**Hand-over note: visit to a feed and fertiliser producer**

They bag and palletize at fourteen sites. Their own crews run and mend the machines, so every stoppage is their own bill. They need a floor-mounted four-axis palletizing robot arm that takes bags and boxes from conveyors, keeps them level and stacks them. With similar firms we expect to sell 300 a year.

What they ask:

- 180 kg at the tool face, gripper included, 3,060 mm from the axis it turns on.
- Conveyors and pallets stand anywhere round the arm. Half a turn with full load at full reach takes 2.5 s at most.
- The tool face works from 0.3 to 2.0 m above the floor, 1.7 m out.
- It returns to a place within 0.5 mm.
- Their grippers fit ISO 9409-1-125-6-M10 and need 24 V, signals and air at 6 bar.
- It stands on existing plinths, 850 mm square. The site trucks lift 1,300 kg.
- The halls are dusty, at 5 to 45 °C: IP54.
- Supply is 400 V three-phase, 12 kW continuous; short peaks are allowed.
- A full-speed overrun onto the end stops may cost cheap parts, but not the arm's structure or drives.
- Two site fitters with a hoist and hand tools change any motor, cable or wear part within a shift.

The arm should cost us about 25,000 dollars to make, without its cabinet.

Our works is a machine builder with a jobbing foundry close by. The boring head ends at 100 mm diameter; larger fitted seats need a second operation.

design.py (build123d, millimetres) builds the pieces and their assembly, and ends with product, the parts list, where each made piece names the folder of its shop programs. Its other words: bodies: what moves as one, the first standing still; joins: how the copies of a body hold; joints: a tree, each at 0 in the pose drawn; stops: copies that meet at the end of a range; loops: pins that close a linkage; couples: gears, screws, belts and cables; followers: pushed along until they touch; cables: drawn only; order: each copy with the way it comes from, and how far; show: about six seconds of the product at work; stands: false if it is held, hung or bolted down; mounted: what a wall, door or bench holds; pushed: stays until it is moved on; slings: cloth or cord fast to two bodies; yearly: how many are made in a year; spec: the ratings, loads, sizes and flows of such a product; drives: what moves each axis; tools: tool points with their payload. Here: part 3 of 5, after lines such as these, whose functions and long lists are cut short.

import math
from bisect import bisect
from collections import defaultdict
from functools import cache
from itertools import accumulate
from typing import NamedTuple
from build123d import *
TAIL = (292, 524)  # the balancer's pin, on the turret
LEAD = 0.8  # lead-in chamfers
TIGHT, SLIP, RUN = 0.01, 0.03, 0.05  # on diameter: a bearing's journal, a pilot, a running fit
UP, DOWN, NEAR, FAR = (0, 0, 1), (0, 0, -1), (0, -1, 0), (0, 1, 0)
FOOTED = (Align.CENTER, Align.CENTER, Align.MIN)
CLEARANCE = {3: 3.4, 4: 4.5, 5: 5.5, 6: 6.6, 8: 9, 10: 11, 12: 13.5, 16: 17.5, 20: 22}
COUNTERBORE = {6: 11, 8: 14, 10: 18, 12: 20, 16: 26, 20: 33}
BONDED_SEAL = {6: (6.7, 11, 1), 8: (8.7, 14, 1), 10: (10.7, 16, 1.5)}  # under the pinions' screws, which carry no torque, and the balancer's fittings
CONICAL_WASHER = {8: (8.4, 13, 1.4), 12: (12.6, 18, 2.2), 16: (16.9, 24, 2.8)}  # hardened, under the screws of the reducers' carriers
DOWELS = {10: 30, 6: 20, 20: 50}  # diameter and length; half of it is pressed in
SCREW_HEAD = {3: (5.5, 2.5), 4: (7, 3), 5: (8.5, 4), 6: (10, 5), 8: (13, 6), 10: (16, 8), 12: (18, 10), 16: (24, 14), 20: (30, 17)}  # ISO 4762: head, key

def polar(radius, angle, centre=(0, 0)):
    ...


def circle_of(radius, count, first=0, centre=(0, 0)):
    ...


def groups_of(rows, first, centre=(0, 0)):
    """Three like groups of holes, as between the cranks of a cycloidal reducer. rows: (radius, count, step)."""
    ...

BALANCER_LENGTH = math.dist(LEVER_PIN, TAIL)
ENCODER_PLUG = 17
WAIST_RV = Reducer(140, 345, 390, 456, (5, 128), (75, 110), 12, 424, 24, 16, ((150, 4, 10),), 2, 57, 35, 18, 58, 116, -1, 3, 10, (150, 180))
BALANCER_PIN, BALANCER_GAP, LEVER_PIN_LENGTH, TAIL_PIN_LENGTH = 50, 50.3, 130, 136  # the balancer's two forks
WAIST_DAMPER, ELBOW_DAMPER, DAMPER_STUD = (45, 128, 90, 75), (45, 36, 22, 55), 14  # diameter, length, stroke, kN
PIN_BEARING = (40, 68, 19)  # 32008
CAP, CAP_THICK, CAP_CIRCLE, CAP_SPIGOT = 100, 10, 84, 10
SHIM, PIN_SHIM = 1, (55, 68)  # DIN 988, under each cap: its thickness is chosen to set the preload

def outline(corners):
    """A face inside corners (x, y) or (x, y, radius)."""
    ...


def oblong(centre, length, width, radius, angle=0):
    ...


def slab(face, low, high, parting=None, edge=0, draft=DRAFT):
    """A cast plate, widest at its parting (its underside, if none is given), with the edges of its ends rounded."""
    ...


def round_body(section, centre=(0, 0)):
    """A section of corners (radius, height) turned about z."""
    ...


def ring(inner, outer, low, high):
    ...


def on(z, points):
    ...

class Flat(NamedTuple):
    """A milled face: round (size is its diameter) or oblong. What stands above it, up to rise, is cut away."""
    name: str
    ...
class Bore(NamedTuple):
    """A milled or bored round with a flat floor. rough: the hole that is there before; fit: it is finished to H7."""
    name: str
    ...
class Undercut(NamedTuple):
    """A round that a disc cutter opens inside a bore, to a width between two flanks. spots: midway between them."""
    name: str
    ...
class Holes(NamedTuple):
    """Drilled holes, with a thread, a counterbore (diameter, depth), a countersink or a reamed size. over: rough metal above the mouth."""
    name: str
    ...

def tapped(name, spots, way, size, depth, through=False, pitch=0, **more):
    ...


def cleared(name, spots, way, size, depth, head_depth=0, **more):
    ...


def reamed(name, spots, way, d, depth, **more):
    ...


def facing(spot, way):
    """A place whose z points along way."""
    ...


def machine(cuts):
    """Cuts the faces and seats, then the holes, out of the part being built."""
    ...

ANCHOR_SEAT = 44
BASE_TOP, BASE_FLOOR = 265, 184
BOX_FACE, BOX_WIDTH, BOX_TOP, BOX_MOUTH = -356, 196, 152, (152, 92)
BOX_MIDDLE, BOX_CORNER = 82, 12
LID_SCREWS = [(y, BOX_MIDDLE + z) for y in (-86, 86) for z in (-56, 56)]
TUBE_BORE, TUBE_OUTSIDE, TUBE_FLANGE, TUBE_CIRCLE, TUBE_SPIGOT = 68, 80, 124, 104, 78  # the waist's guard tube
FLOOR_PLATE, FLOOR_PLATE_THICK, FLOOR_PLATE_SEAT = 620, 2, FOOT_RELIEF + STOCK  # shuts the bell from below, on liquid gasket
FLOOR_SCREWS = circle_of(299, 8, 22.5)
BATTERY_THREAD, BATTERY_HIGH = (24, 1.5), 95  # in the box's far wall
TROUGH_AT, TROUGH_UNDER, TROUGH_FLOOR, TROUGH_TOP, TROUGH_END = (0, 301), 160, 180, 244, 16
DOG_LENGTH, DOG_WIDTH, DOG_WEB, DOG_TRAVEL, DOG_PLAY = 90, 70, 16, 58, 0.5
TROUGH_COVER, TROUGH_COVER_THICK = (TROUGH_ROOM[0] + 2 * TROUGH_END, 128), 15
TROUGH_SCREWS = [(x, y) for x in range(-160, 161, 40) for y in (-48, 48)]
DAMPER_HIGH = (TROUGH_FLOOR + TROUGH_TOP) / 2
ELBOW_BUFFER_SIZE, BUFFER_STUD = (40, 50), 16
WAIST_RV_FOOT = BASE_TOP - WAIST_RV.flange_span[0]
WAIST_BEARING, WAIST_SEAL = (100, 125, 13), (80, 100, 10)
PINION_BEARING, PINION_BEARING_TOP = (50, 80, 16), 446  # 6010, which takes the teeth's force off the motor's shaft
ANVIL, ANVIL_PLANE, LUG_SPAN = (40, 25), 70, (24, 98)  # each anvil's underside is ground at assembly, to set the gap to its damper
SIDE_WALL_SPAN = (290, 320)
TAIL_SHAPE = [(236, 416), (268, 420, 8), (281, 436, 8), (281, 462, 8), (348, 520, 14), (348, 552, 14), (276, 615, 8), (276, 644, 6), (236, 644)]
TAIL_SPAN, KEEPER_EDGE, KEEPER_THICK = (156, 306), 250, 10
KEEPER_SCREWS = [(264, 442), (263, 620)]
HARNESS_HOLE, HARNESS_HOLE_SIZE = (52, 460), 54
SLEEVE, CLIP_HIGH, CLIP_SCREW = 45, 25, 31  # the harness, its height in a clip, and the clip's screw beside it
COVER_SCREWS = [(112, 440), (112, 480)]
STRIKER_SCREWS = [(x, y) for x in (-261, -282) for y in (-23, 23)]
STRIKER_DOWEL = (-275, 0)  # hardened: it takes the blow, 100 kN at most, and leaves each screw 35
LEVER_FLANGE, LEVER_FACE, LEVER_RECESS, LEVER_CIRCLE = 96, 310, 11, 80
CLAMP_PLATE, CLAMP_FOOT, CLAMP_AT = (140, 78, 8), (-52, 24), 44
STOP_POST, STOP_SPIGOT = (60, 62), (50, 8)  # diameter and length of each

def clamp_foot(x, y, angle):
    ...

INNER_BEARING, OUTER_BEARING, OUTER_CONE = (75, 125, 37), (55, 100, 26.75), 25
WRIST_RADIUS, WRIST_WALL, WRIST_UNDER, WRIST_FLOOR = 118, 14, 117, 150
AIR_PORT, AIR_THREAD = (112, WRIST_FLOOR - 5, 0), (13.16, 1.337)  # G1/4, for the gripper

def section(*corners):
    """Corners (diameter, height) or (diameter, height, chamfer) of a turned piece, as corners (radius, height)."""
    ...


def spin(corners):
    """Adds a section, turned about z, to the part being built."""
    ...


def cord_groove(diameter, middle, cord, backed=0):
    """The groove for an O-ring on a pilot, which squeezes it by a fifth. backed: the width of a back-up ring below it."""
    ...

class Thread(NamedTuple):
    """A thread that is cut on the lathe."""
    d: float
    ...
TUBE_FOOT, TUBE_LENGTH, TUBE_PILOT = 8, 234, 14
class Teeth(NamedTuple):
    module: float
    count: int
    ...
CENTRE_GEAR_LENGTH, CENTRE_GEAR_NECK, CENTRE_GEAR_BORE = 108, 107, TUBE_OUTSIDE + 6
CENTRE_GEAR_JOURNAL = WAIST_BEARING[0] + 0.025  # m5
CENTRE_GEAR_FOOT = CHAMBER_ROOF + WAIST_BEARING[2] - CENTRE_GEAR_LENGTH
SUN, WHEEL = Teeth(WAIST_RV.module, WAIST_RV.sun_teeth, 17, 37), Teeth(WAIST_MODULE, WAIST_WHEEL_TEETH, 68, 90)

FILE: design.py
CENTRE_GEAR_SECTION = section(
    (CENTRE_GEAR_BORE, 0, 0.5), (CENTRE_GEAR_JOURNAL, 0, LEAD), (CENTRE_GEAR_JOURNAL, WAIST_BEARING[2]), (CENTRE_GEAR_NECK, WAIST_BEARING[2]),
    *[corner for t in (SUN, WHEEL) for corner in ((CENTRE_GEAR_NECK, t.low), (t.tip, t.low), (t.tip, t.high), (CENTRE_GEAR_NECK, t.high))],
    (CENTRE_GEAR_NECK, CENTRE_GEAR_LENGTH - WAIST_BEARING[2]), (CENTRE_GEAR_JOURNAL, CENTRE_GEAR_LENGTH - WAIST_BEARING[2]), (CENTRE_GEAR_JOURNAL, CENTRE_GEAR_LENGTH, LEAD), (CENTRE_GEAR_BORE, CENTRE_GEAR_LENGTH, 0.5))


@cache
def make_centre_gear():
    with BuildPart() as part:
        spin(CENTRE_GEAR_SECTION)
        add(SUN.gaps() + WHEEL.gaps(), mode=Mode.SUBTRACT)
    return part.part


# ---------------------------------------------------------------- balancer: a nitrogen ram that pushes 22 to 31 kN, and 43 at most

# The gas room goes from 1075 to 795 cm3. It also holds 60 cm3 of oil, which lies against the gland, the low end, and wets bore, bush and seals.
# As a real gas the charge has 140 bar extended at 20 C, 196 pushed in and cooled, 243 pushed in fast, and 270 if that starts from 45 C.
BURST_BAR = 350
ROD_SEAL, ROD_WIPER, BALANCER_BUSH, GUIDE_BAND = (45, 55, 7), (45, 53, 6), (45, 50, 30), (75, 12)
EYE_BEARING, EYE_SEAL, EYE_SLEEVE = (BALANCER_PIN, 90, 23), (60, 90, 8), 13.5  # 22210
EYE_CLIP, EYE_CLIP_GROOVE = 3, (93.5, 3.15)  # DIN 472, on each side of the outer ring
EYE_RADIUS, EYE_WIDTH, EYE_FOOT, EYE_FOOT_WIDTH = 56, 48, 84, 56
STUD, STUD_PITCH, STUD_LENGTH = 24, 2, 20
BARREL_OUTSIDE, BARREL_BORE, BARREL_LENGTH, BARREL_SCREW, BARREL_CORD = 100, 80, 327, (85, 2, 22), 3
HEAD_FLANGE, HEAD_LENGTH, GLAND_FLANGE, GLAND_LENGTH, PLUG_GROOVE = 28, 42, 10, 62, 35
BACKUP_RING = 1.4  # its width: it lies behind each plug's O-ring, on the side away from the gas, and bridges the gap to the bore
HEAD_HOLLOW, HEAD_SHIM = (54, -14), (25, 45)  # the shim's thickness is chosen so that the ports look down when the eye is tight
ROD_LENGTH, PISTON_LENGTH, CENTRE_HOLE = 327, 24, (4.6, 4)
BARREL_START = EYE_FOOT + SHIM + HEAD_FLANGE
BARREL_END = BARREL_START + BARREL_LENGTH
PORT_FACE, PORT_HEIGHT, PORT_PITCH = 38, -15.5, 21  # gauge, burst disc and fill valve, side by side: the low disc leaves room for a 25 chuck on the valve
GLAND_SEALS, GLAND_OIL = (1, 20), (54, 12, 17)  # the grooves of both seals, and the ring of oil between them


def stud(shoulder, way):
    """A stud's thread, and its corners from the shoulder to the tip."""
    thread = Thread(STUD, STUD_PITCH, shoulder + way * 2 * STUD_PITCH, shoulder + way * STUD_LENGTH)
    return thread, [(thread.relief, shoulder), (thread.relief, thread.start), (STUD, thread.start), (STUD, thread.end, 1.5), (0, thread.end)]


PLUG_THREAD = Thread(BARREL_SCREW[0], BARREL_SCREW[1], 2 * BARREL_SCREW[1], BARREL_SCREW[2])
BARREL_THREADS = [Thread(*BARREL_SCREW[:2], end, end + way * (BARREL_SCREW[2] + 2), False) for end, way in ((0, 1), (BARREL_LENGTH, -1))]
SHIM_SEAT = (HEAD_SHIM[0] - 2 * RUN, 0.6 * SHIM)  # centres the shim
HEAD_STUD, ROD_STUDS = stud(-HEAD_FLANGE - SHIM_SEAT[1], -1), (stud(0, -1), stud(ROD_LENGTH, 1))
PISTON_THREAD = Thread(STUD, STUD_PITCH, 0, PISTON_LENGTH, False)


def barrel_plug(flange, length):
    """The outside of head and gland; heights run from the barrel's end inward."""
    return [(BARREL_OUTSIDE, -flange, 1), (BARREL_OUTSIDE, 0), (PLUG_THREAD.relief, 0), (PLUG_THREAD.relief, PLUG_THREAD.start), (PLUG_THREAD.d, PLUG_THREAD.start), (PLUG_THREAD.d, PLUG_THREAD.end, 1.5),
            (BARREL_BORE - SLIP, PLUG_THREAD.end), *cord_groove(BARREL_BORE, PLUG_GROOVE, BARREL_CORD, BACKUP_RING), (BARREL_BORE - SLIP, length, 1.5)]


def barrel_mouth(thread):
    relief_end = thread.end + math.copysign(2 * thread.pitch, thread.end - thread.start)
    return [(BARREL_OUTSIDE, thread.start, 0.5), (thread.d, thread.start, 0.5), (thread.d, thread.end), (thread.relief, thread.end), (thread.relief, relief_end), (BARREL_BORE, relief_end, 1)]


def spanner_holes(flange):
    return Holes("spanner holes", on(-flange, [polar(41, angle) for angle in (45, 225)]), DOWN, 8, 6)


BARREL_SECTION = section(*barrel_mouth(BARREL_THREADS[0]), *reversed(barrel_mouth(BARREL_THREADS[1])))
HEAD_SECTION = section(*reversed(HEAD_STUD[1]), (SHIM_SEAT[0], -HEAD_FLANGE - SHIM_SEAT[1]), (SHIM_SEAT[0], -HEAD_FLANGE), *barrel_plug(HEAD_FLANGE, HEAD_LENGTH), (HEAD_HOLLOW[0], HEAD_LENGTH, 1), HEAD_HOLLOW, (0, HEAD_HOLLOW[1]))
HEAD_CUTS = [
    Flat("port face", [(-PORT_FACE, 0, -HEAD_FLANGE + 5)], (-1, 0, 0), (40, 96), rise=BARREL_OUTSIDE / 2 - PORT_FACE + 1),
    tapped("gas ports", [(-PORT_FACE, k * PORT_PITCH, PORT_HEIGHT) for k in (-1, 0, 1)], (-1, 0, 0), 10, 11, pitch=1, pointed=True)._replace(depth=26),
    spanner_holes(HEAD_FLANGE),
]
GLAND_WAY, GLAND_SEAT = ROD_SEAL[0] + 0.4, GLAND_LENGTH - BALANCER_BUSH[2]
GLAND_GROOVES = [(ROD_SEAL[1], GLAND_SEALS[0], GLAND_SEALS[0] + ROD_SEAL[2] + 1), GLAND_OIL, (ROD_SEAL[1], GLAND_SEALS[1], GLAND_SEALS[1] + ROD_SEAL[2] + 1)]
GLAND_SECTION = section((GLAND_WAY, ROD_WIPER[2] - GLAND_FLANGE), (ROD_WIPER[1], ROD_WIPER[2] - GLAND_FLANGE), (ROD_WIPER[1], -GLAND_FLANGE, 0.5), *barrel_plug(GLAND_FLANGE, GLAND_LENGTH),
                        (BALANCER_BUSH[1], GLAND_LENGTH, LEAD), (BALANCER_BUSH[1], GLAND_SEAT), (GLAND_WAY, GLAND_SEAT),
                        *[corner for d, low, high in reversed(GLAND_GROOVES) for corner in ((GLAND_WAY, high), (d, high), (d, low), (GLAND_WAY, low))])
GLAND_CUTS = [spanner_holes(GLAND_FLANGE)]
ROD_SECTION = section((0, CENTRE_HOLE[1] - STUD_LENGTH), (CENTRE_HOLE[0], -STUD_LENGTH), *ROD_STUDS[0][1][-2::-1], (ROD_SEAL[0] - RUN, 0, 2), (ROD_SEAL[0] - RUN, ROD_LENGTH, 1),
                      *ROD_STUDS[1][1][:-1], (CENTRE_HOLE[0], ROD_LENGTH + STUD_LENGTH), (0, ROD_LENGTH + STUD_LENGTH - CENTRE_HOLE[1]))
PISTON, BAND_GROOVE = BARREL_BORE - 0.8, ((PISTON_LENGTH - GUIDE_BAND[1]) / 2 - 0.1, (PISTON_LENGTH + GUIDE_BAND[1]) / 2 + 0.1)
PISTON_SECTION = section((STUD, 0, 0.5), (PISTON, 0, 1), (PISTON, BAND_GROOVE[0]), *[(GUIDE_BAND[0], z) for z in BAND_GROOVE], (PISTON, BAND_GROOVE[1]), (PISTON, PISTON_LENGTH, 1), (STUD, PISTON_LENGTH, 0.5))
PISTON_CUTS = [Holes("gas passages", on(PISTON_LENGTH, circle_of(30, 4)), UP, 8, PISTON_LENGTH + 1)]
EYE_CUTS = [
    Bore("bearing seat", on(EYE_WIDTH / 2, [(0, 0)]), UP, EYE_BEARING[1], EYE_WIDTH + 0.5, fit=True, lead=LEAD),
    Undercut("circlip grooves", [(0, 0, side * (EYE_BEARING[2] + EYE_CLIP_GROOVE[1]) / 2) for side in (1, -1)], UP, *EYE_CLIP_GROOVE, EYE_BEARING[1]),
    tapped("stud hole", [(EYE_FOOT, 0, 0)], (1, 0, 0), STUD, STUD_LENGTH + 3, pitch=STUD_PITCH),
    tapped("grease port", [(0, -EYE_RADIUS, 0)], NEAR, 10, EYE_RADIUS - EYE_BEARING[1] / 2 + 1, through=True, pitch=1),  # over the bearing's groove
]
EYE_SLEEVE_BORE = BALANCER_PIN + TIGHT - 0.03
EYE_SLEEVE_SECTION = section((EYE_SLEEVE_BORE, 0, 1), (EYE_SEAL[0], 0, 0.5), (EYE_SEAL[0], EYE_SLEEVE, 0.5), (EYE_SLEEVE_BORE, EYE_SLEEVE, 1))


@cache
def make_balancer_barrel():
    with BuildPart() as part:
        spin(BARREL_SECTION)
    return part.part


@cache
def make_balancer_head():
    with BuildPart() as part:
        spin(HEAD_SECTION)
        machine(HEAD_CUTS)
    return part.part


@cache
def make_balancer_gland():
    with BuildPart() as part:
        spin(GLAND_SECTION)
        machine(GLAND_CUTS)
    return part.part


@cache
def make_balancer_rod():
    with BuildPart() as part:
        spin(ROD_SECTION)
    return part.part


@cache
def make_balancer_piston():
    """Guides the rod on its band and stops it; gas and oil pass through."""
    with BuildPart() as part:
        spin(PISTON_SECTION)
        machine(PISTON_CUTS)
    return part.part


EYE_OUTLINE = [(-EYE_RADIUS, -EYE_RADIUS, EYE_RADIUS - 1), (26, -EYE_RADIUS, EYE_RADIUS), (EYE_FOOT, -EYE_FOOT_WIDTH / 2), (EYE_FOOT, EYE_FOOT_WIDTH / 2), (26, EYE_RADIUS, EYE_RADIUS), (-EYE_RADIUS, EYE_RADIUS, EYE_RADIUS - 1)]


@cache
def make_balancer_eye():
    with BuildPart() as part:
        extrude(outline(EYE_OUTLINE), amount=EYE_WIDTH / 2, both=True)
        machine(EYE_CUTS)
    return part.part


@cache
def make_eye_sleeve():
    """Spaces the bearing's inner ring from the fork, and carries a seal's lip. It is 0.03 tight on the pin, so it doesn't turn and nothing passes under it."""
    with BuildPart() as part:
        spin(EYE_SLEEVE_SECTION)
    return part.part


TAIL_PIN_SCREWS = [(x, y) for x in (-9.5, 9.5) for y in (-13, 13)]
LEVER_PIN_SECTION = section((0, -LEVER_PIN_LENGTH), (BALANCER_PIN + TIGHT, -LEVER_PIN_LENGTH, 1.5), (BALANCER_PIN + TIGHT, 0), (LEVER_FLANGE, 0, 0.5), (LEVER_FLANGE, CAP_THICK, 1), (0, CAP_THICK))
LEVER_PIN_CUTS = [cleared("screws", on(CAP_THICK, circle_of(LEVER_CIRCLE / 2, 8)), UP, 6, CAP_THICK + 1, 6.5), tapped("puller's thread", on(CAP_THICK, [(0, 0)]), UP, 12, 22)]
TAIL_PIN_SECTION = section((0, -TAIL_PIN_LENGTH), (BALANCER_PIN + TIGHT, -TAIL_PIN_LENGTH, 1.5), (BALANCER_PIN + TIGHT, 0, 0.5), (0, 0))
TAIL_PIN_CUTS = [tapped("keeper screws", on(0, TAIL_PIN_SCREWS), UP, 8, 18)]


@cache
def make_lever_pin():
    with BuildPart() as part:
        spin(LEVER_PIN_SECTION)
        machine(LEVER_PIN_CUTS)
    return part.part


@cache
def make_tail_pin():
    with BuildPart() as part:
        spin(TAIL_PIN_SECTION)
        machine(TAIL_PIN_CUTS)
    return part.part


# ---------------------------------------------------------------- stops

# The post's spigot takes the blow's shear, and its screw the tipping
STOP_SEAT = STOP_POST[1] - 19
STOP_SECTION = section((CLEARANCE[16], -STOP_SPIGOT[1]), (STOP_SPIGOT[0] - SLIP, -STOP_SPIGOT[1], LEAD), (STOP_SPIGOT[0] - SLIP, 0), (STOP_POST[0], 0, 0.5), (*STOP_POST, 1.5),
                       (COUNTERBORE[16], STOP_POST[1]), (COUNTERBORE[16], STOP_SEAT), (CLEARANCE[16], STOP_SEAT))


@cache
def make_stop_post():
    with BuildPart() as part:
        spin(STOP_SECTION)
    return part.part


ANVIL_SEAT = ANVIL[1] - 11  # the screw's head stays under the face that the damper meets
ANVIL_SECTION = section((CLEARANCE[8], 0), (ANVIL[0], 0, 0.5), (*ANVIL, 1), (COUNTERBORE[8], ANVIL[1]), (COUNTERBORE[8], ANVIL_SEAT), (CLEARANCE[8], ANVIL_SEAT))


@cache
def make_stop_anvil():
    with BuildPart() as part:
        spin(ANVIL_SECTION)
    return part.part


# The waist's dog has a finger, which stands in the striker's way, and in each end a hollow, in which a damper folds. Heights run from its sole
DOG_HEIGHT, DOG_FINGER, DOG_TOP, DOG_HOLLOW = TROUGH_TOP - TROUGH_FLOOR - DOG_PLAY, (30, 50), 115, 56
DOG_ROOT, DOG_ROOT_TOP = 50, 78  # the finger is thicker inside the cover's slot
DOG_OUTLINE = [(x * DOG_LENGTH / 2, y * DOG_WIDTH / 2, 8) for x, y in ((1, 1), (-1, 1), (-1, -1), (1, -1))]
DOG_CUTS = [
    *[Flat(name, on(floor, [(side * (thick / 2 + 20), 0) for side in (1, -1)]), UP, (40, DOG_WIDTH + 30), rise=top - floor + 1)
      for name, thick, floor, top in (("finger's faces", DOG_FINGER[0], DOG_ROOT_TOP, DOG_TOP), ("finger's root", DOG_ROOT, DOG_HEIGHT, DOG_ROOT_TOP))],
    Flat("finger's sides", on(DOG_HEIGHT, [(0, side * (DOG_FINGER[1] / 2 + 12)) for side in (1, -1)]), UP, (DOG_ROOT + 24, 24), rise=DOG_TOP - DOG_HEIGHT + 1),
    *[Bore("hollow", [(side * DOG_LENGTH / 2, 0, DAMPER_HIGH - TROUGH_FLOOR)], (side, 0, 0), DOG_HOLLOW, (DOG_LENGTH - DOG_WEB) / 2, lead=LEAD) for side in (1, -1)],
]
TROUGH_COVER_CUTS = [cleared("screws", on(TROUGH_COVER_THICK, TROUGH_SCREWS), UP, 12, TROUGH_COVER_THICK + 1, sink=27)]


@cache
def make_stop_dog():
    with BuildPart() as part:
        extrude(outline(DOG_OUTLINE), amount=DOG_TOP)
        machine(DOG_CUTS)
    return part.part


@cache
def trough_cover_blank():
    with BuildSketch() as blank:
        RectangleRounded(*TROUGH_COVER, 6)
        RectangleRounded(DOG_ROOT + 2 * (DOG_TRAVEL + WAIST_DAMPER[2] + 4), DOG_FINGER[1] + 3, 3, mode=Mode.SUBTRACT)
    return blank.face()


@cache
def make_trough_cover():
    """Holds the dog down on both sides of its finger"""
    with BuildPart() as part:
        extrude(trough_cover_blank(), amount=TROUGH_COVER_THICK)
        machine(TROUGH_COVER_CUTS)
    return part.part


# The striker hangs under the skirt's rim
STRIKER_OUTLINE = [(-379, -22, 8), (-306, -38, 10), (-244, -38, 5), (-244, 38, 5), (-306, 38, 10), (-379, 22, 8)]
STRIKER_THICK, STRIKER_TONGUE, STRIKER_STEP = 30, 20, -322
STRIKER_CUTS = [
    Flat("tongue", [(STRIKER_STEP - 40, 0, -STRIKER_TONGUE)], DOWN, (80, 110), rise=STRIKER_THICK - STRIKER_TONGUE + 1),
    cleared("screws", on(-STRIKER_THICK, STRIKER_SCREWS), DOWN, 12, STRIKER_THICK + 1),
    reamed("dowel hole", on(-STRIKER_THICK, [STRIKER_DOWEL]), DOWN, 20, STRIKER_THICK + 1),
]


@cache
def make_striker():
    with BuildPart() as part:
        extrude(outline(STRIKER_OUTLINE), amount=-STRIKER_THICK)
        machine(STRIKER_CUTS)
    return part.part


# ---------------------------------------------------------------- pieces cut from sheet

LID, LID_THICK, LID_CORNER = (BOX_WIDTH, 136), 8, 6
GASKET, LID_SPACER = 6, (6.4, 10, 4)  # foam, which follows the cast face; spacers under the screws leave it squeezed by a third
GASKET_GAP = LID_SPACER[2]
LID_HOLES = [(y, z - BOX_MIDDLE) for y, z in LID_SCREWS]
SOCKETS = {"Power": (25, 30, 3.5), "Signal": (16, 19, 3), "Air": (16, 19, 3)}  # thread, its nut's width and height
SOCKET_FLAT = 1.2  # a flat along each shell, and in its hole, keeps it from turning
EARTH_SCREW = (-22, -33)
BOARD, BOARD_AT, BOARD_THICK, STANDOFF, PLUG_PITCH = (52, 22), (44, -33), 1.6, 10, 2.5
BOARD_HOLES = [(x * (BOARD[0] / 2 - 4), 0) for x in (-1, 1)]
BOARD_PLUGS, CELL_PLUG = [(x, 5, BOARD_THICK + 7) for x in (-13.5, -4.5, 4.5, 13.5)], (-12, -5, BOARD_THICK + 7)


class Lead(NamedTuple):
    """A cable or tube, made up on the bench with its own socket, and its places in the plate and the grommets.
    The socket is fitted from behind, and is small enough to be fed through the side wall and down the guard tube, so each lead can be changed alone.
    coding: the angle from the socket's first key to its second. No two of a size are alike, so each of the cabinet's plugs enters its own socket only."""
    d: float
    socket: str
    coding: float
    in_plate: tuple
    waist_azimuth: float
    wall_azimuth: float = None

    @property
    def kind(self):
        return self.socket.split()[0]

    @property
    def thread(self):
        return SOCKETS[self.kind][0]

    @property
    def in_waist(self):
        return polar(BUNDLE, self.waist_azimuth)

    @property
    def in_wall(self):
        return polar(14.5, self.wall_azimuth)


BUNDLE, POWER_ROW, SIGNAL_ROW = 24, 26, -6
LEADS = {
    "waist power": Lead(14, "Power socket", 55, (57, POWER_ROW), 108), "waist encoder": Lead(8, "Signal socket", 55, (56, SIGNAL_ROW), 72),
    "shoulder power": Lead(14, "Power socket B", 80, (19, POWER_ROW), 180), "shoulder encoder": Lead(8, "Signal socket B", 80, (28, SIGNAL_ROW), 144),
    "elbow power": Lead(14, "Power socket C", 105, (-19, POWER_ROW), 252, 270), "elbow encoder": Lead(8, "Signal socket C", 105, (-28, SIGNAL_ROW), 288, 30),
    "flange power": Lead(11, "Power socket D", 130, (-57, POWER_ROW), 324, 338), "flange encoder": Lead(8, "Signal socket D", 130, (-56, SIGNAL_ROW), 0, 90),
    "tool": Lead(8, "Signal socket E", 155, (0, SIGNAL_ROW), 36, 150), "air": Lead(8, "Air socket", 180, (0, -32), 216, 210),
}
LID_CUTS = [
    tapped("standoffs", on(0, [(BOARD_AT[0] + x, BOARD_AT[1] + y) for x, y in BOARD_HOLES]), DOWN, 3, LID_THICK + 1, through=True),
    tapped("earth screw", on(0, [EARTH_SCREW]), DOWN, 6, LID_THICK + 1, through=True),
]


def flatted(thread, play=0):
    with BuildSketch() as face:
        Circle(thread / 2 + play)
        with Locations((0, SOCKET_FLAT - thread / 2 - play)):
            Rectangle(thread, thread, align=(Align.CENTER, Align.MAX), mode=Mode.SUBTRACT)
    return face.face()


@cache
def connector_plate_blank():
    with BuildSketch() as blank:
        RectangleRounded(*LID, LID_CORNER)
        with Locations(*LID_HOLES):
            Circle(CLEARANCE[6] / 2, mode=Mode.SUBTRACT)
        for lead in LEADS.values():
            with Locations(lead.in_plate):
                add(flatted(lead.thread, 0.25), mode=Mode.SUBTRACT)
    return blank.face()


@cache
def make_connector_plate():
    with BuildPart() as part:
        extrude(connector_plate_blank(), amount=LID_THICK)
        machine(LID_CUTS)
    return part.part


@cache
def make_gasket():
    with BuildPart() as part:
        with BuildSketch():
            RectangleRounded(*LID, LID_CORNER)
            RectangleRounded(*BOX_MOUTH, BOX_CORNER, mode=Mode.SUBTRACT)
            with Locations(*LID_HOLES):
                Circle(LID_SPACER[1] / 2, mode=Mode.SUBTRACT)
        extrude(amount=GASKET)
    return part.part


@cache
def make_floor_plate():
    with BuildPart() as part:
        with BuildSketch():
            Circle(FLOOR_PLATE / 2)
            with Locations(*FLOOR_SCREWS):
                Circle(CLEARANCE[6] / 2, mode=Mode.SUBTRACT)
        extrude(amount=FLOOR_PLATE_THICK)
    return part.part


SQUEEZE, GROMMET, SLIT = 1.02, 10, 0.4  # a rubber plug over its hole; the grommets' thickness, and the cut from each hole to the rim
WAIST_GROMMET_AT, WALL_GROMMET_AT = BASE_FLOOR + TUBE_LENGTH + 4, SIDE_WALL_SPAN[0] + 4


def grommet(hole, leads):
    """leads: place and diameter of each. They are pushed in sideways through the slits, which close as the grommet goes into its hole."""
    with BuildPart() as part:
        with BuildSketch():
            Circle(SQUEEZE * hole / 2)
            for (x, y), d in leads:
                with Locations(Pos(x, y) * Rot(0, 0, math.degrees(math.atan2(y, x)))):
                    Circle(d / 2, mode=Mode.SUBTRACT)
                    Rectangle(hole, SLIT, align=(Align.MIN, Align.CENTER), mode=Mode.SUBTRACT)
        extrude(amount=GROMMET)
    return part.part


@cache
def make_waist_grommet():
    """Turns the leads with the turret, clear of the guard tube's edge."""
    return grommet(TUBE_OUTSIDE + 4, [(lead.in_waist, lead.d) for lead in LEADS.values()])


@cache
def make_wall_grommet():
    return grommet(HARNESS_HOLE_SIZE, [(lead.in_wall, lead.d) for lead in LEADS.values() if lead.wall_azimuth])


@cache
def make_battery_board():
    """Fuses the lithium cell that keeps the encoders' turn counts, and shares it out to their four leads."""
    with BuildPart() as part:
        with BuildSketch():
            RectangleRounded(*BOARD, 3)
            with Locations(*BOARD_HOLES):
                Circle(1.6, mode=Mode.SUBTRACT)
        extrude(amount=BOARD_THICK)
    return part.part


KEEPER_OUTLINE = [(KEEPER_EDGE + 1, 418), *TAIL_SHAPE[1:-1], (KEEPER_EDGE + 1, TAIL_SHAPE[-1][1])]
KEEPER_CUTS = [Holes("screws", on(KEEPER_THICK, KEEPER_SCREWS + [(TAIL[0] + x, TAIL[1] + y) for x, y in TAIL_PIN_SCREWS]), UP, CLEARANCE[8], KEEPER_THICK + 1, sink=18)]


@cache
def make_keeper():
    with BuildPart() as part:
        extrude(outline(KEEPER_OUTLINE), amount=KEEPER_THICK)
        machine(KEEPER_CUTS)
    return part.part


CLIP_PLATE_CUTS = [tapped("clip screw", on(CLAMP_PLATE[2], [(CLAMP_AT, CLIP_SCREW)]), UP, 6, CLAMP_PLATE[2] + 1, through=True)]


@cache
def clip_plate_blank():
    with BuildSketch() as blank:
        RectangleRounded(*CLAMP_PLATE[:2], 8)
        with Locations(*clamp_foot(0, 0, 0)):
            Circle(CLEARANCE[8] / 2, mode=Mode.SUBTRACT)
    return blank.face()


@cache
def make_clip_plate():
    with BuildPart() as part:
        extrude(clip_plate_blank(), amount=CLAMP_PLATE[2])
        machine(CLIP_PLATE_CUTS)
    return part.part


# The harness cover lies about the middle of its closed end; z = 0 is the turret's side wall
COVER, COVER_SHEET, COVER_FOOT, COVER_SKIRT = (140, 80, 54), 2, 40, 52  # length, width, height; the sheet is also its bend radius
COVER_AT = (84, HARNESS_HOLE[1])
COVER_HOLES = [(x - COVER_AT[0], z - COVER_AT[1]) for x, z in COVER_SCREWS]


@cache
def make_harness_cover():
    (length, width, height), t = COVER, COVER_SHEET
    inner = width / 2 - 2 * t - 1
    end = [(-length, height), (-length, height - t), (-t, height - t, t), (-t, 0, 2 * t), (COVER_FOOT, 0), (COVER_FOOT, t), (0, t, t), (0, height, 2 * t)]
    sides = [(-width / 2, height - COVER_SKIRT), (t - width / 2, height - COVER_SKIRT), (t - width / 2, height - t, t), (width / 2 - t, height - t, t), (width / 2 - t, height - COVER_SKIRT),
             (width / 2, height - COVER_SKIRT), (width / 2, height, 2 * t), (-width / 2, height, 2 * t)]
    with BuildPart() as part:
        extrude(Plane.XZ * outline(end), amount=inner, both=True)
        extrude(Plane.YZ.offset(-length) * outline(sides), amount=length - 2 * t - 1)
        with Locations(*COVER_HOLES):
            Cylinder(CLEARANCE[6] / 2, 3 * t, mode=Mode.SUBTRACT)
    return part.part


# ---------------------------------------------------------------- bought: fasteners


def hexagon(across, low, high):
    return Solid.extrude(Pos(0, 0, low) * outline(circle_of(across / math.sqrt(3), 6)), (0, 0, high - low))


@cache
def make_screw(size, length):
    head, key = SCREW_HEAD[size]
    with BuildPart() as part:
        spin(section((0, -length), (size, -length, min(0.6, 0.12 * size)), (size, 0), (head, 0), (head, size, 0.09 * size), (0, size)))
        add(hexagon(key, 0.45 * size, size), mode=Mode.SUBTRACT)
    return part.part


@cache
def make_countersunk_screw(size, length):
    with BuildPart() as part:
        spin(section((0, -length), (size, -length, 0.8), (size, -0.62 * size), (2.24 * size, 0), (0, 0)))
        add(hexagon(SCREW_HEAD[size][1] - 1, -0.45 * size, 0), mode=Mode.SUBTRACT)
    return part.part


@cache
def make_set_screw(size, length):
    with BuildPart() as part:
        spin(section((0, -length), (size, -length, 0.6), (size, 0, 0.6), (0, 0)))
        add(hexagon(size / 2, -4, 0), mode=Mode.SUBTRACT)
    return part.part


ANCHOR_WASHER = (21, 37, 3)
ANCHOR_LENGTH = ANCHOR_SEAT + ANCHOR_WASHER[2]  # as far as the floor; the length in the floor is left out with it


@cache
def make_anchor_bolt():
    with BuildPart() as part:
        spin(section((0, -ANCHOR_LENGTH), (20, -ANCHOR_LENGTH, 0.6), (20, 0), (35, 0), (35, 11), (30, 12.5), (0, 12.5)))
        add(hexagon(30, -ANCHOR_LENGTH, 13), mode=Mode.INTERSECT)
    return part.part


@cache
def make_anchor_washer():
    with BuildPart() as part:
        spin(ring(*ANCHOR_WASHER[:2], 0, ANCHOR_WASHER[2]))
    return part.part


@cache
def make_bonded_seal(size):
    """As tightened, with ring and lip in one"""
    bore, outside, thickness = BONDED_SEAL[size]
    with BuildPart() as part:
        spin(ring(bore, outside, 0, thickness))
    return part.part


@cache
def make_conical_washer(size):
    """Pressed flat."""
    bore, outside, thickness = CONICAL_WASHER[size]
    with BuildPart() as part:
        spin(ring(bore, outside, 0, thickness))
    return part.part


@cache
def make_shim(bore, outside):
    """At the middle of its tolerance, d12."""
    with BuildPart() as part:
        spin(ring(bore, outside - 0.25, 0, SHIM))
    return part.part


@cache
def make_circlip():
    """As it sits in its groove."""
    r = EYE_CLIP_GROOVE[0] / 2
    with BuildPart() as part:
        with BuildSketch():
            Circle(r)
            with Locations((1.8, 0)):
                Circle(r - 5.8, mode=Mode.SUBTRACT)
            with Locations(*[polar(r - 4.4, angle) for angle in (18, -18)]):
                Circle(4.2)
                Circle(1.75, mode=Mode.SUBTRACT)
            with Locations((r, 0)):
                Rectangle(24, 20, mode=Mode.SUBTRACT)
        extrude(amount=EYE_CLIP)
    return part.part


@cache
def make_lid_spacer():
    with BuildPart() as part:
        spin(ring(*LID_SPACER[:2], 0, LID_SPACER[2]))
    return part.part


@cache
def make_dowel(d):
    with BuildPart() as part:
        spin(section((0, 0), (d, 0, d / 10), (d, DOWELS[d], d / 10), (0, DOWELS[d])))
    return part.part


@cache
def make_key(motor):
    width, height, length, _ = motor.key
    with BuildPart() as part:
        with BuildSketch():
            SlotOverall(length, width)
        extrude(amount=height)
        chamfer(part.edges().group_by(Axis.Z)[-1], 0.3)
    return part.part


@cache
def make_shaft_nut(thread, outside, width):
    with BuildPart() as part:
        spin(section((thread, 0), (thread + 9, 0), (outside, 2.5), (outside, width, 0.5), (thread, width)))
        with PolarLocations(outside / 2, 4):
            Box(4.5, 5, 3 * width, mode=Mode.SUBTRACT)
    return part.part


@cache
def make_lock_nut(thread, across, height):
    with BuildPart() as part:
        add(hexagon(across, 0, height))
        Cylinder(thread / 2, height, align=FOOTED, mode=Mode.SUBTRACT)
    return part.part


@cache
def make_standoff():
    with BuildPart() as part:
        add(hexagon(5.5, 0, STANDOFF))
        spin(section((0, -6), (3, -6, 0.3), (3, 0), (0, 0)))
        with Locations((0, 0, STANDOFF - 6)):
            Cylinder(1.5, 6, align=FOOTED, mode=Mode.SUBTRACT)
    return part.part


# ---------------------------------------------------------------- bought: bearings and seals


class Taper(NamedTuple):
    bore: float
    outside: float
    width: float
    inner_width: float
    outer_width: float
    roller: float
    count: int
    angle: float  # of the outer raceway
    lean: float  # of the rollers
    apex: float  # where the cones meet
    reach: float  # from there to a roller's middle


BEARING_32008 = Taper(*PIN_BEARING, 19, 14.5, 6.6, 22, 13.856, 12.358, -114.304, 126.157)
BEARING_32211 = Taper(*OUTER_BEARING, OUTER_CONE, 21, 10.6, 20, 14.931, 13.149, -152.372, 170.338)
BEARING_33115 = Taper(*INNER_BEARING, INNER_BEARING[2], 29, 11.8, 23, 14.931, 13.368, -193.01, 216.259)


@cache
def make_taper_outer_ring(b):
    race = lambda z: 2 * (0.04 + (z - b.apex) * math.tan(math.radians(b.angle)))
    with BuildPart() as part:
        spin(section((race(0), 0), (b.outside, 0, 1), (b.outside, b.outer_width), (race(b.outer_width), b.outer_width)))
    return part.part


@cache
def make_taper_inner_ring(b):
    half, long, front = math.radians(b.angle - b.lean), 0.68 * b.inner_width, b.width - b.inner_width
    low, high = b.width - 0.87 * b.inner_width, b.width - 0.19 * b.inner_width
    race = lambda z: 2 * (0.05 + (z - b.apex) * math.tan(math.radians(b.lean) - half))
    with BuildPart() as part:
        spin(section((b.bore, front), (race(low) + 0.24 * b.roller, front), (race(low) + 0.24 * b.roller, low), (race(low), low), (race(high), high),
                     (race(high) + 0.7 * b.roller, high), (race(high) + 0.7 * b.roller, b.width), (b.bore, b.width, 1)))
        with Locations(*[Rot(0, 0, 360 * k / b.count) * Pos(0, 0, b.apex) * Rot(0, b.lean, 0) * Pos(0, 0, b.reach) for k in range(b.count)]):
            Cone((b.reach - long / 2) * math.tan(half), (b.reach + long / 2) * math.tan(half), long)
    return part.part


class Radial(NamedTuple):
    bore: float
    outside: float
    width: float
    ball: float
    count: int

    @property
    def pitch(self):
        return (self.bore + self.outside) / 2


BEARING_61820, BEARING_6010 = Radial(*WAIST_BEARING, 6.25, 33), Radial(*PINION_BEARING, 8.7, 14)


@cache
def make_radial_ring(b, outer):
    rim, seat = (b.pitch + 0.6 * b.ball, b.outside) if outer else (b.pitch - 0.6 * b.ball, b.bore)
    with BuildPart() as part:
        spin(section((rim, 0), (seat, 0, 0.5), (seat, b.width, 0.5), (rim, b.width)))
        with Locations((0, 0, b.width / 2)):
            Torus(b.pitch / 2, 0.52 * b.ball, mode=Mode.SUBTRACT)
    return part.part


@cache
def make_radial_balls(b):
    """With their cage; the lips of a sealed bearing are left out"""
    middle = b.width / 2
    with BuildPart() as part:
        spin(ring(b.pitch - 0.35 * b.ball, b.pitch + 0.35 * b.ball, middle - 0.2 * b.ball, middle + 0.6 * b.ball))
        with Locations((0, 0, middle)), PolarLocations(b.pitch / 2, b.count):
            Sphere(b.ball / 2)
    return part.part


SPHERE_RACE, BARREL_ROLLER, BARREL_ROLLERS, ROLLER_TILT = 81, (9.6, 8), 18, 8.5  # 22210: the outer raceway; a roller's diameter and length, how many to a row, and their tilt


@cache
def make_spherical_outer_ring():
    _, outside, width = EYE_BEARING
    with BuildPart() as part:
        spin(section((0, -width / 2), (outside, -width / 2, 1), (outside, -2), (outside - 2, 0), (outside, 2), (outside, width / 2, 1), (0, width / 2)))
        Sphere(SPHERE_RACE / 2, mode=Mode.SUBTRACT)
    return part.part


@cache
def make_spherical_inner_ring():
    """With its two rows of rollers, which are drawn straight"""
    (bore, _, width), (d, length) = EYE_BEARING, BARREL_ROLLER
    orbit = math.sqrt((SPHERE_RACE / 2 - 0.03) ** 2 - length ** 2 / 4) - d / 2
    with BuildPart() as part:
        spin(section((bore, -width / 2, 1), (59.4, -width / 2), (62.6, 0), (59.4, width / 2), (bore, width / 2, 1)))
        with Locations(*[Rot(0, 0, 180 * k / BARREL_ROLLERS) * Rot(0, ROLLER_TILT * (-1) ** k, 0) * Pos(orbit, 0, 0) for k in range(2 * BARREL_ROLLERS)]):
            Cylinder(d / 2, length)
    return part.part

@cache
def make_shaft_seal(shaft, bore, width):
    """Its open side, at the top, faces the grease."""
    room = (bore - shaft) / 2
    rim = [(0.93, 0), (1, 0.1), (1, 0.9), (0.93, 1), (0.76, 1), (0.72, 0.95), (0.72, 0.28)]
    lip = [(0.3, 0.28), (0.25, 0.42), (0.4, 0.62), (0.36, 0.88), (0.23, 0.95), (0, 0.72), (0.205, 0.28), (0.22, 0)]
    with BuildPart() as part:
        spin([(shaft / 2 + a * room, b * width) for a, b in rim] + [(shaft / 2 + a * width, b * width) for a, b in lip])
    return part.part


@cache
def make_rod_seal():
    """Its lips are drawn free, an eighth wider than the room between rod and groove."""
    rod, groove, height = ROD_SEAL
    lips = [(0.5, 0.55), (0.3, 1), (0.08, 1), (-0.07, 0.82), (0.05, 0.4), (0.07, 0), (0.93, 0), (0.95, 0.4), (1.07, 0.82), (0.92, 1), (0.7, 1)]
    with BuildPart() as part:
        spin([((rod + a * (groove - rod)) / 2, b * height) for a, b in lips])
    return part.part


def make_rod_wiper():
    """Its lip is drawn free, narrower than the rod."""
    return make_shaft_seal(ROD_WIPER[0] - 1.2, *ROD_WIPER[1:])


@cache
def make_guide_band():
    with BuildPart() as part:
        spin(ring(GUIDE_BAND[0], BARREL_BORE - RUN, 0, GUIDE_BAND[1]))
        with Locations((BARREL_BORE / 2, 0, 0)):
            Box(10, 2, 3 * GUIDE_BAND[1], mode=Mode.SUBTRACT)
    return part.part


def o_ring(pilot, cord):
    """Bore and cord of the O-ring for a pilot."""
    return round(pilot - 1.6 * cord, 1), cord


@cache
def make_o_ring(bore, cord):
    with BuildPart() as part:
        Torus((bore + cord) / 2, cord / 2)
    return part.part


BACKUP_BORE = o_ring(BARREL_BORE, BARREL_CORD)[0]


@cache
def make_backup_ring():
    """Its scarf joint is drawn closed"""
    with BuildPart() as part:
        spin(ring(BACKUP_BORE, BARREL_BORE, 0, BACKUP_RING))
    return part.part


@cache
def make_bush():
    bore, outside, length = BALANCER_BUSH
    with BuildPart() as part:
        spin(section((bore, 0, 0.5), (outside, 0, 0.6), (outside, length, 0.6), (bore, length, 0.5)))
        with Locations((0, outside / 2, 0)):
            Box(0.5, 10, 3 * length, mode=Mode.SUBTRACT)
    return part.part


# ---------------------------------------------------------------- bought: servo motors; the flange's face is z = 0, and the shaft points up

SOCKET_PAD, SOCKET_LENGTH = 4, 14
MOTOR_JOURNAL, MOTOR_BEARING = 5, 14  # the bearings' bore over the shaft's diameter, and their width


def motor_sockets(m):
    """Place and thread of the power socket and of the encoder socket."""
    return [(facing((m.square / 2 - 2 + SOCKET_PAD, 0, -(m.stator + m.brake) / 2 + 10), (1, 0, 0)), m.plug), (facing((m.cap_width / 2 + SOCKET_PAD, 0, -m.brake - 15), (1, 0, 0)), ENCODER_PLUG)]


def motor_rooms(m):
    """Diameters of the stator's room, the rotor and the bearings."""
    return m.square - 22, round(0.58 * m.square), 2 * m.shaft + 10


def motor_bearings(m):
    return [-MOTOR_BEARING - 4, -m.stator - MOTOR_BEARING]


def octagon(across, low, high):
    return Solid.extrude(Pos(0, 0, low) * outline([(*p, 6) for p in circle_of(across / 2 / math.cos(math.pi / 8), 8, 22.5)]), (0, 0, high - low))


@cache
def make_motor_housing(m):
    room, _, seat = motor_rooms(m)
    front, rear = motor_bearings(m)
    way, encoder = m.shaft + MOTOR_JOURNAL + 1, m.cap_width - 10
    with BuildPart() as part:
        extrude(oblong((0, 0), m.square, m.square, 12), amount=-m.flange)
        spin(section((0, 0), (m.pilot - SLIP, 0), (m.pilot - SLIP, 3, 0.5), (0, 3)))
        add([octagon(m.square - 4, -m.stator, -m.flange), octagon(m.square - 7, -m.stator - 2, -m.stator), octagon(m.square - 4, -m.brake, -m.stator - 2)])
        add(slab(oblong((0, 0), m.cap_width, m.cap_width, 14), -m.cap, -m.brake, -m.brake, edge=4, draft=0))
        for place, thread in motor_sockets(m):
            add(place * round_body(section((0, -SOCKET_PAD - 3), (thread + 6, -SOCKET_PAD - 3), (thread + 6, 0), (thread, 0), (thread, SOCKET_LENGTH, 0.6), (thread - 5, SOCKET_LENGTH), (thread - 5, 5), (0, 5))))
        add(round_body(section((0, 3), (way, 3), (way, -4), (seat, -4), (seat, front - 4), (room, front - 4), (room, -m.stator), (seat, -m.stator), (seat, rear), (way, rear), (way, rear - 4),
                               (room, rear - 4), (room, 8 - m.brake), (24, 8 - m.brake), (24, -m.brake), (encoder, -m.brake), (encoder, 4 - m.cap), (0, 4 - m.cap))), mode=Mode.SUBTRACT)
        with Locations(*circle_of(m.screw_circle / 2, 4, 45)):
            Cylinder(CLEARANCE[m.screw] / 2, 2 * m.flange, mode=Mode.SUBTRACT)
    return part.part


@cache
def make_motor_stator(m):
    room, rotor, _ = motor_rooms(m)
    top, low, turns = -MOTOR_BEARING - 10, 2 - m.stator, m.square / 9
    with BuildPart() as part:
        spin(section((rotor + 8, top, 3), (room - 10, top, 3), (room - 10, top - turns), (room, top - turns), (room, low + turns), (room - 10, low + turns), (room - 10, low, 3), (rotor + 8, low, 3),
                     (rotor + 8, low + turns), (rotor + 2, low + turns), (rotor + 2, top - turns), (rotor + 8, top - turns)))
    return part.part


def key_place(m):
    return facing((m.shaft / 2 - m.key[3], 0, m.shaft_length - 10 - m.key[2] / 2), (1, 0, 0))


@cache
def make_motor_rotor(m):
    room, rotor, _ = motor_rooms(m)
    front, rear = motor_bearings(m)
    journal, turns, disc = m.shaft + MOTOR_JOURNAL - RUN, m.square / 9, rear - 8
    top, low = -MOTOR_BEARING - 10 - turns, 2 - m.stator + turns
    with BuildPart() as part:
        spin(section((0, m.shaft_length), (m.shaft - SLIP, m.shaft_length, 1), (m.shaft - SLIP, 2), (journal, 2), (journal, front - RUN), (journal + 8, front - RUN), (journal + 8, top), (rotor, top), (rotor, low),
                     (journal + 8, low), (journal + 8, RUN - m.stator), (journal, RUN - m.stator), (journal, disc), (room - 20, disc), (room - 20, disc - 6), (20, disc - 6), (20, 2 - m.brake), (9, 2 - m.brake), (9, -m.brake - 16), (0, -m.brake - 16)))
        add(key_place(m) * make_key(m), mode=Mode.SUBTRACT)
        machine(shaft_end(m))
    return part.part


def shaft_end(m):
    return [tapped("shaft end", [(0, 0, m.shaft_length)], UP, m.end_screw, 2.5 * m.end_screw)]


@cache
def make_motor_bearing(m):
    bore, outside = m.shaft + MOTOR_JOURNAL, motor_rooms(m)[2]
    inner, outer = bore + 0.25 * (outside - bore), bore + 0.75 * (outside - bore)
    with BuildPart() as part:
        spin(section((bore, 0, 0.5), (inner, 0), (inner, 1), (outer, 1), (outer, 0), (outside, 0, 0.5), (outside, MOTOR_BEARING, 0.5), (outer, MOTOR_BEARING), (outer, MOTOR_BEARING - 1),
                     (inner, MOTOR_BEARING - 1), (inner, MOTOR_BEARING), (bore, MOTOR_BEARING, 0.5)))
    return part.part


@cache
def make_motor_brake(m):
    """Coil body and armature; the disc is on the rotor."""
    room, face = motor_rooms(m)[0], motor_bearings(m)[1] - 14.2
    with BuildPart() as part:
        spin(section((30, face), (room - 8, face), (room - 8, face - 6), (room - 30, face - 6), (room - 30, face - 7), (room, face - 7), (room, 8 - m.brake), (30, 8 - m.brake)))
    return part.part


@cache
def make_motor_encoder(m):
    with BuildPart() as part:
        spin(section((9 + RUN, -m.brake), (58, -m.brake), (58, -m.brake - 26, 2), (0, -m.brake - 26), (0, -m.brake - 18), (9 + RUN, -m.brake - 18)))
    return part.part


def plug_mouth(thread):
    """Where the cable leaves: straight out of an encoder plug, sideways out of a power plug."""
    return Pos(0, 0, 43) if thread == ENCODER_PLUG else facing((thread / 2 + 24, 0, 22 + thread / 2), (1, 0, 0))


@cache
def make_plug(thread):
    length = 31 if thread == ENCODER_PLUG else thread + 22
    with BuildPart() as part:
        spin(section((0, 5), (thread - 5.2, 5), (thread - 5.2, SOCKET_LENGTH), (thread, SOCKET_LENGTH), (thread, 2), (thread + 6, 2, 0.6), (thread + 6, 20, 1), (thread + 1, 20), (thread + 1, length, 2), (0, length)))
        add(plug_mouth(thread) * round_body(section((0, -24), (0.75 * thread, -24), (0.75 * thread, 0, 1.5), (0, 0))))
    return part.part


# ---------------------------------------------------------------- bought: cycloidal reducers, with their discs and pins left undrawn

CRANK_AZIMUTHS = (60, 180, 300)
MAIN_SEAL = (12, 7, 1.6)  # over the carrier's diameter, width, and the free lip under that diameter
PILOT_BAND = 20  # beyond it the waist's case is relieved, and grease passes round it


def reducer_ball(r):
    return round(0.13 * r.length)


def reducer_rows(r):
    """Heights of the two main bearings' balls."""
    return [0.25 * r.length + reducer_ball(r) / 2, 0.75 * r.length - reducer_ball(r) / 2]


def reducer_crank(r):
    """Its gear's teeth, and the diameters of its journal and of its eccentrics' orbit."""
    pitch = r.module * r.crank_teeth
    return Teeth(r.module, r.crank_teeth, r.length - 3 - r.gear_width, r.length - 3), round(0.4 * pitch), round(0.56 * pitch)


def reducer_cords(r):
    """Heights of the O-rings on the case and on the carrier."""
    return (r.flange_span[1] + 7, 4) if r.case_side > 0 else (r.flange_span[0] - 7, r.length - r.cord - 1)


def reducer_seal(r):
    return Pos(0, 0, r.body_span[0]) if r.case_side > 0 else Pos(0, 0, r.body_span[1]) * Rot(180, 0, 0)


def carrier_holes(r):
    end, way = (0, DOWN) if r.case_side > 0 else (r.length, UP)
    return [tapped("carrier screws", on(end, groups_of(r.carrier_rows, 0)), way, r.carrier_screw, 1.75 * r.carrier_screw)._replace(depth=1.75 * r.carrier_screw + 2)]


def dowel_holes(r):
    (under, over), depth = r.flange_span, DOWELS[r.dowel] / 2 + 2
    faces = [(over, UP), (0, DOWN)] if r.case_side > 0 else [(under, DOWN), (r.length, UP)]
    return {part: reamed("dowel hole", on(height, [spot]), way, r.dowel, depth, over=0.1) for part, spot, (height, way) in zip(("case", "carrier"), (r.case_dowel, r.dowel_in_carrier()), faces)}


@cache
def make_reducer_case(r):
    (low, high), (under, over), ball, bore, pilot = r.body_span, r.flange_span, reducer_ball(r), r.carrier + 2, r.body - SLIP
    first, last, middle, discs = 0.25 * r.length + ball, 0.75 * r.length - ball, r.length / 2, 2 * r.crank_radius + reducer_crank(r)[2] + 2
    foot = [(pilot - 8, low, 1), (pilot - 8, under - PILOT_BAND - 8), (pilot, under - PILOT_BAND)] if r is WAIST_RV else [(pilot, low, 1)]
    with BuildPart() as part:
        spin(section((bore, low), *foot, (pilot, under), (r.flange, under, 1), (r.flange, over, 1), (pilot, over), (pilot, high, 1), (bore, high),
                     (bore, last), (discs, last), (discs, middle + 1), (bore - 4, middle + 1), (bore - 4, middle - 1), (discs, middle - 1), (discs, first), (bore, first)))
        add([round_body(section(*cord_groove(r.body, reducer_cords(r)[0], r.cord))), reducer_seal(r) * round_body(ring(r.carrier, r.carrier + MAIN_SEAL[0], 0, MAIN_SEAL[1]))], mode=Mode.SUBTRACT)
        machine([cleared("case screws", on(over, r.case_holes()), UP, r.case_screw, over - under + 0.1, over=0.1), dowel_holes(r)["case"]])
    return part.part


@cache
def make_reducer_carrier(r):
    ball, rim, (teeth, journal, orbit) = reducer_ball(r), r.carrier - SLIP, reducer_crank(r)
    first, last, race, waist = 0.25 * r.length - RUN, 0.75 * r.length + RUN, r.carrier + 2 - 2 * ball - RUN, 2 * r.crank_radius + orbit - 4
    inner, outer, sun = first + ball - 1, last - ball + 1, r.module * (r.sun_teeth + 2) + 10
    middle = [(r.hollow, r.length), (r.hollow, 0)]
    if r is WAIST_RV:
        seat = CENTRE_GEAR_FOOT - WAIST_RV_FOOT
        middle = [(sun, r.length), (sun, seat + WAIST_BEARING[2]), (WAIST_BEARING[1], seat + WAIST_BEARING[2]), (WAIST_BEARING[1], seat), (r.hollow, seat), (r.hollow, 12), (132, 12), (132, 0)]
    with BuildPart() as part:
        spin(section((rim, 0, LEAD), (rim, first), (race, first), (race, inner), (waist, inner), (waist, outer), (race, outer), (race, last), (rim, last), (rim, r.length, LEAD), *middle))
        add(round_body(section(*cord_groove(r.carrier, reducer_cords(r)[1], r.cord))), mode=Mode.SUBTRACT)
        pocket = section((0, 14), (journal, 14), (journal, inner + 2), (orbit + 1, inner + 2), (orbit + 1, outer - 2), (journal, outer - 2), (journal, teeth.low - 1), (teeth.tip + 2, teeth.low - 1), (teeth.tip + 2, r.length), (0, r.length))
        add([round_body(pocket, polar(r.crank_radius, azimuth)) for azimuth in CRANK_AZIMUTHS], mode=Mode.SUBTRACT)
        machine([*carrier_holes(r), dowel_holes(r)["carrier"]])
    return part.part


@cache
def make_reducer_crank(r):
    ball, (teeth, journal, orbit) = reducer_ball(r), reducer_crank(r)
    low, high, shaft = 0.25 * r.length + ball + 1.05, 0.75 * r.length - ball - 1.05, journal - RUN
    with BuildPart() as part:
        spin(section((0, 15), (shaft, 15), (shaft, low), (orbit, low), (orbit, high), (shaft, high), (shaft, teeth.low), (teeth.tip, teeth.low), (teeth.tip, teeth.high), (0, teeth.high)))
        add(teeth.gaps(), mode=Mode.SUBTRACT)
    return part.part


@cache
def make_reducer_balls(r):
    """The row of an angular contact main bearing."""
    with BuildPart() as part:
        Torus(r.carrier / 2 + 1 - reducer_ball(r) / 2, reducer_ball(r) / 2)
    return part.part


def make_reducer_seal(r):
    return make_shaft_seal(r.carrier - MAIN_SEAL[2], r.carrier + MAIN_SEAL[0], MAIN_SEAL[1])


# ---------------------------------------------------------------- bought: fittings

BELLOWS_START = BARREL_END + GLAND_FLANGE
BELLOWS_LENGTH, BELLOWS_CUFF, BELLOWS_FOLDS, BELLOWS_WALL = BALANCER_LENGTH - EYE_FOOT - BELLOWS_START, 16, 13, 1
GUARD_START, GUARD_BORE, GUARD_RIBS, GUARD_PITCH = 200, 97.9, 25, 9
BAND = (12, 0.8)


@cache
def make_buffer_plate():
    with BuildPart() as part:
        spin(section((0, -BUFFER_STUD), (8, -BUFFER_STUD, 1), (8, 0), (39, 0), (39, 2), (0, 2)))
    return part.part


@cache
def make_buffer(diameter, height):
    with BuildPart() as part:
        spin([(0, 2), (diameter / 2, 2), (diameter / 2 - 1, height, 4), (0, height)])
    return part.part


@cache
def make_blanking_plug(hole):
    with BuildPart() as part:
        spin(section((0, 0), (hole - 6, 0), (hole - 6, -9), (SQUEEZE * hole, -9, 1.2), (SQUEEZE * hole, 0), (hole + 8, 0), (hole + 8, 3, 1.5), (0, 3)))
    return part.part


@cache
def make_crash_damper(size):
    """Its tube and end caps are drawn as one solid"""
    diameter, length, *_ = size
    with BuildPart() as part:
        spin(section((0, -DAMPER_STUD), (10, -DAMPER_STUD, 1), (10, 0), (diameter, 0, 1), (diameter, length, 1), (0, length)))
    return part.part


GAS_THREAD = 10  # the length of the M10x1 thread on the balancer's fittings


def gas_fitting(*corners):
    with BuildPart() as part:
        spin(section((0, -GAS_THREAD), (10, -GAS_THREAD, 0.7), (10, 0), *corners))
        add(hexagon(14, 0, 7))
    return part.part


@cache
def make_fill_valve():
    return gas_fitting((12, 0), (12, 20, 1), (0, 20))


@cache
def make_gauge():
    return gas_fitting((10, 12), (25, 12, 1), (25, 25, 0.5), (22, 25), (22, 24), (0, 24))


@cache
def make_burst_plug():
    return gas_fitting((10, 9, 1), (4, 9), (4, 7.5), (0, 7.5))


@cache
def make_bellows_cuff():
    with BuildPart() as part:
        spin(ring(BARREL_OUTSIDE - 0.2, BARREL_OUTSIDE + 2 * BELLOWS_WALL, -BELLOWS_CUFF, 0))
    return part.part


@cache
def make_bellows():
    """Heights run from the gland's face to the rod's eye."""
    big, small, t = BARREL_OUTSIDE / 2, (ROD_SEAL[0] - 0.2) / 2, BELLOWS_WALL
    pitch = (BELLOWS_LENGTH - BELLOWS_CUFF - 2) / (BELLOWS_FOLDS + 0.5)
    folds = [(big - 4 - 13 * (k % 2), 2 + pitch * k / 2) for k in range(1, 2 * BELLOWS_FOLDS + 1)]
    inside = [(big, 0), (big, 1), *folds, (small, BELLOWS_LENGTH - BELLOWS_CUFF), (small, BELLOWS_LENGTH - 2)]
    with BuildPart() as part:
        spin(inside + [(r + t * (1 if r in (big, small) else 1.4), z) for r, z in reversed(inside)])
    return part.part


@cache
def make_barrel_guard():
    ribs = [(BARREL_OUTSIDE + d, GUARD_PITCH * (k + share)) for k in range(GUARD_RIBS) for d, share in ((2.5, 0), (5, 0.25), (5, 0.6), (2.5, 0.85))]
    with BuildPart() as part:
        spin(section((GUARD_BORE, 0), *ribs, (GUARD_BORE, ribs[-1][1])))
    return part.part


@cache
def make_band_clamp(diameter):
    with BuildPart() as part:
        spin(ring(diameter - 0.2, diameter - 0.2 + 2 * BAND[1], 0, BAND[0]))
        with Locations((diameter / 2 + 4.3, 0, BAND[0] / 2)):
            Box(8, 18, BAND[0])
    return part.part


CLIP_TAB, LEAD_BUNDLE = 3, 22


@cache
def make_clip(bundle):
    """DIN 3016; what it holds runs along x, and its screw stands CLIP_SCREW along y."""
    _, y, z = clip_loop(bundle)
    with BuildPart() as part:
        with BuildSketch(Plane.YZ):
            with Locations((y, z)):
                Circle(z - 0.2)
            with Locations((y, 0)):
                Rectangle(CLIP_SCREW + 7 - y, CLIP_TAB, align=(Align.MIN, Align.MIN))
            with Locations((y, z)):
                Circle(bundle / 2 + 0.3, mode=Mode.SUBTRACT)
        extrude(amount=10, both=True)
        with Locations((0, CLIP_SCREW)):
            Cylinder(3.2, 2 * CLIP_TAB, mode=Mode.SUBTRACT)
    return part.part


def clip_loop(bundle):
    less = (SLEEVE - bundle) / 2
    return 0, less, CLIP_HIGH - less


SOCKET_DEPTH, SOCKET_THREAD = 24, 25  # 13.5 or more of the thread stands beyond plate and lock nut, and a plug's nut takes 12


def socket_key(bore, low, high, angle=0):
    return Rot(0, 0, angle) * Pos(bore / 2 - 1, -0.75, low) * Solid.make_box(1.5, 1.5, high - low)


@cache
def make_panel_socket(lead):
    """Its flange seals on the plate's inside; the mouth has two keys, and the back a gland that grips the lead."""
    thread, floor = lead.thread, SOCKET_THREAD - SOCKET_LENGTH
    with BuildPart() as part:
        spin(section((0, 0), (thread, 0), (thread, SOCKET_THREAD, 0.8), (thread - 5, SOCKET_THREAD), (thread - 5, floor), (0, floor)))
        extrude(flatted(thread), amount=SOCKET_THREAD, mode=Mode.INTERSECT)
        spin(section((0, -SOCKET_DEPTH), (thread - 3, -SOCKET_DEPTH, 1), (thread - 3, -3), (thread + 5, -3, 1), (thread + 5, 0), (0, 0)))
        add([socket_key(thread - 5, floor, SOCKET_THREAD - 1, angle) for angle in (0, lead.coding)])
    return part.part


TOOL_SOCKET_HEAD, TOOL_SOCKET_LENGTH = 5, AIR_PORT[1] - WRIST_UNDER + SOCKET_LENGTH


@cache
def make_tool_socket():
    """Takes the lead's plug above the wrist's floor; below it, its thread and keyed mouth stand out for the gripper's plug"""
    top, d, floor = TOOL_SOCKET_HEAD + SOCKET_LENGTH, ENCODER_PLUG, SOCKET_LENGTH - TOOL_SOCKET_LENGTH
    with BuildPart() as part:
        spin(section((0, floor), (11, floor), (11, -TOOL_SOCKET_LENGTH), (16, -TOOL_SOCKET_LENGTH, 0.8), (16, 0), (d, 0), (d, top, 0.6), (d - 5, top), (d - 5, top - 9), (0, top - 9)))
        add([hexagon(19, 0, TOOL_SOCKET_HEAD), socket_key(11, 1 - TOOL_SOCKET_LENGTH, floor)])
    return part.part


BATTERY_STUD = 22


@cache
def make_battery_holder():
    """With its cell and its screw cap, which is opened by hand from outside, in one"""
    d = BATTERY_THREAD[0]
    with BuildPart() as part:
        spin(section((0, -BATTERY_STUD - 6), (10, -BATTERY_STUD - 6), (10, -BATTERY_STUD), (d, -BATTERY_STUD, 1), (d, 0), (d, 22), (d + 5, 22, 0.5), (d + 5, 40, 2), (0, 40)))
        add(hexagon(30, 0, 6))
    return part.part


@cache
def make_air_fitting():
    with BuildPart() as part:
        add(hexagon(17, 0, 5.5))
        spin(section((0, -7), (AIR_THREAD[0], -7, 0.8), (AIR_THREAD[0], 0), (14.6, 0), (14.6, 19, 0.6), (12, 19), (12, 22), (0, 22)))
        add(round_body(section((0, -7), (6, -7), (6, 4), (8.2, 4), (8.2, 22), (0, 22))), mode=Mode.SUBTRACT)
    return part.part


SPRING_WASHER = (6.1, 11.8, 1.6)  # DIN 127 B, pressed flat
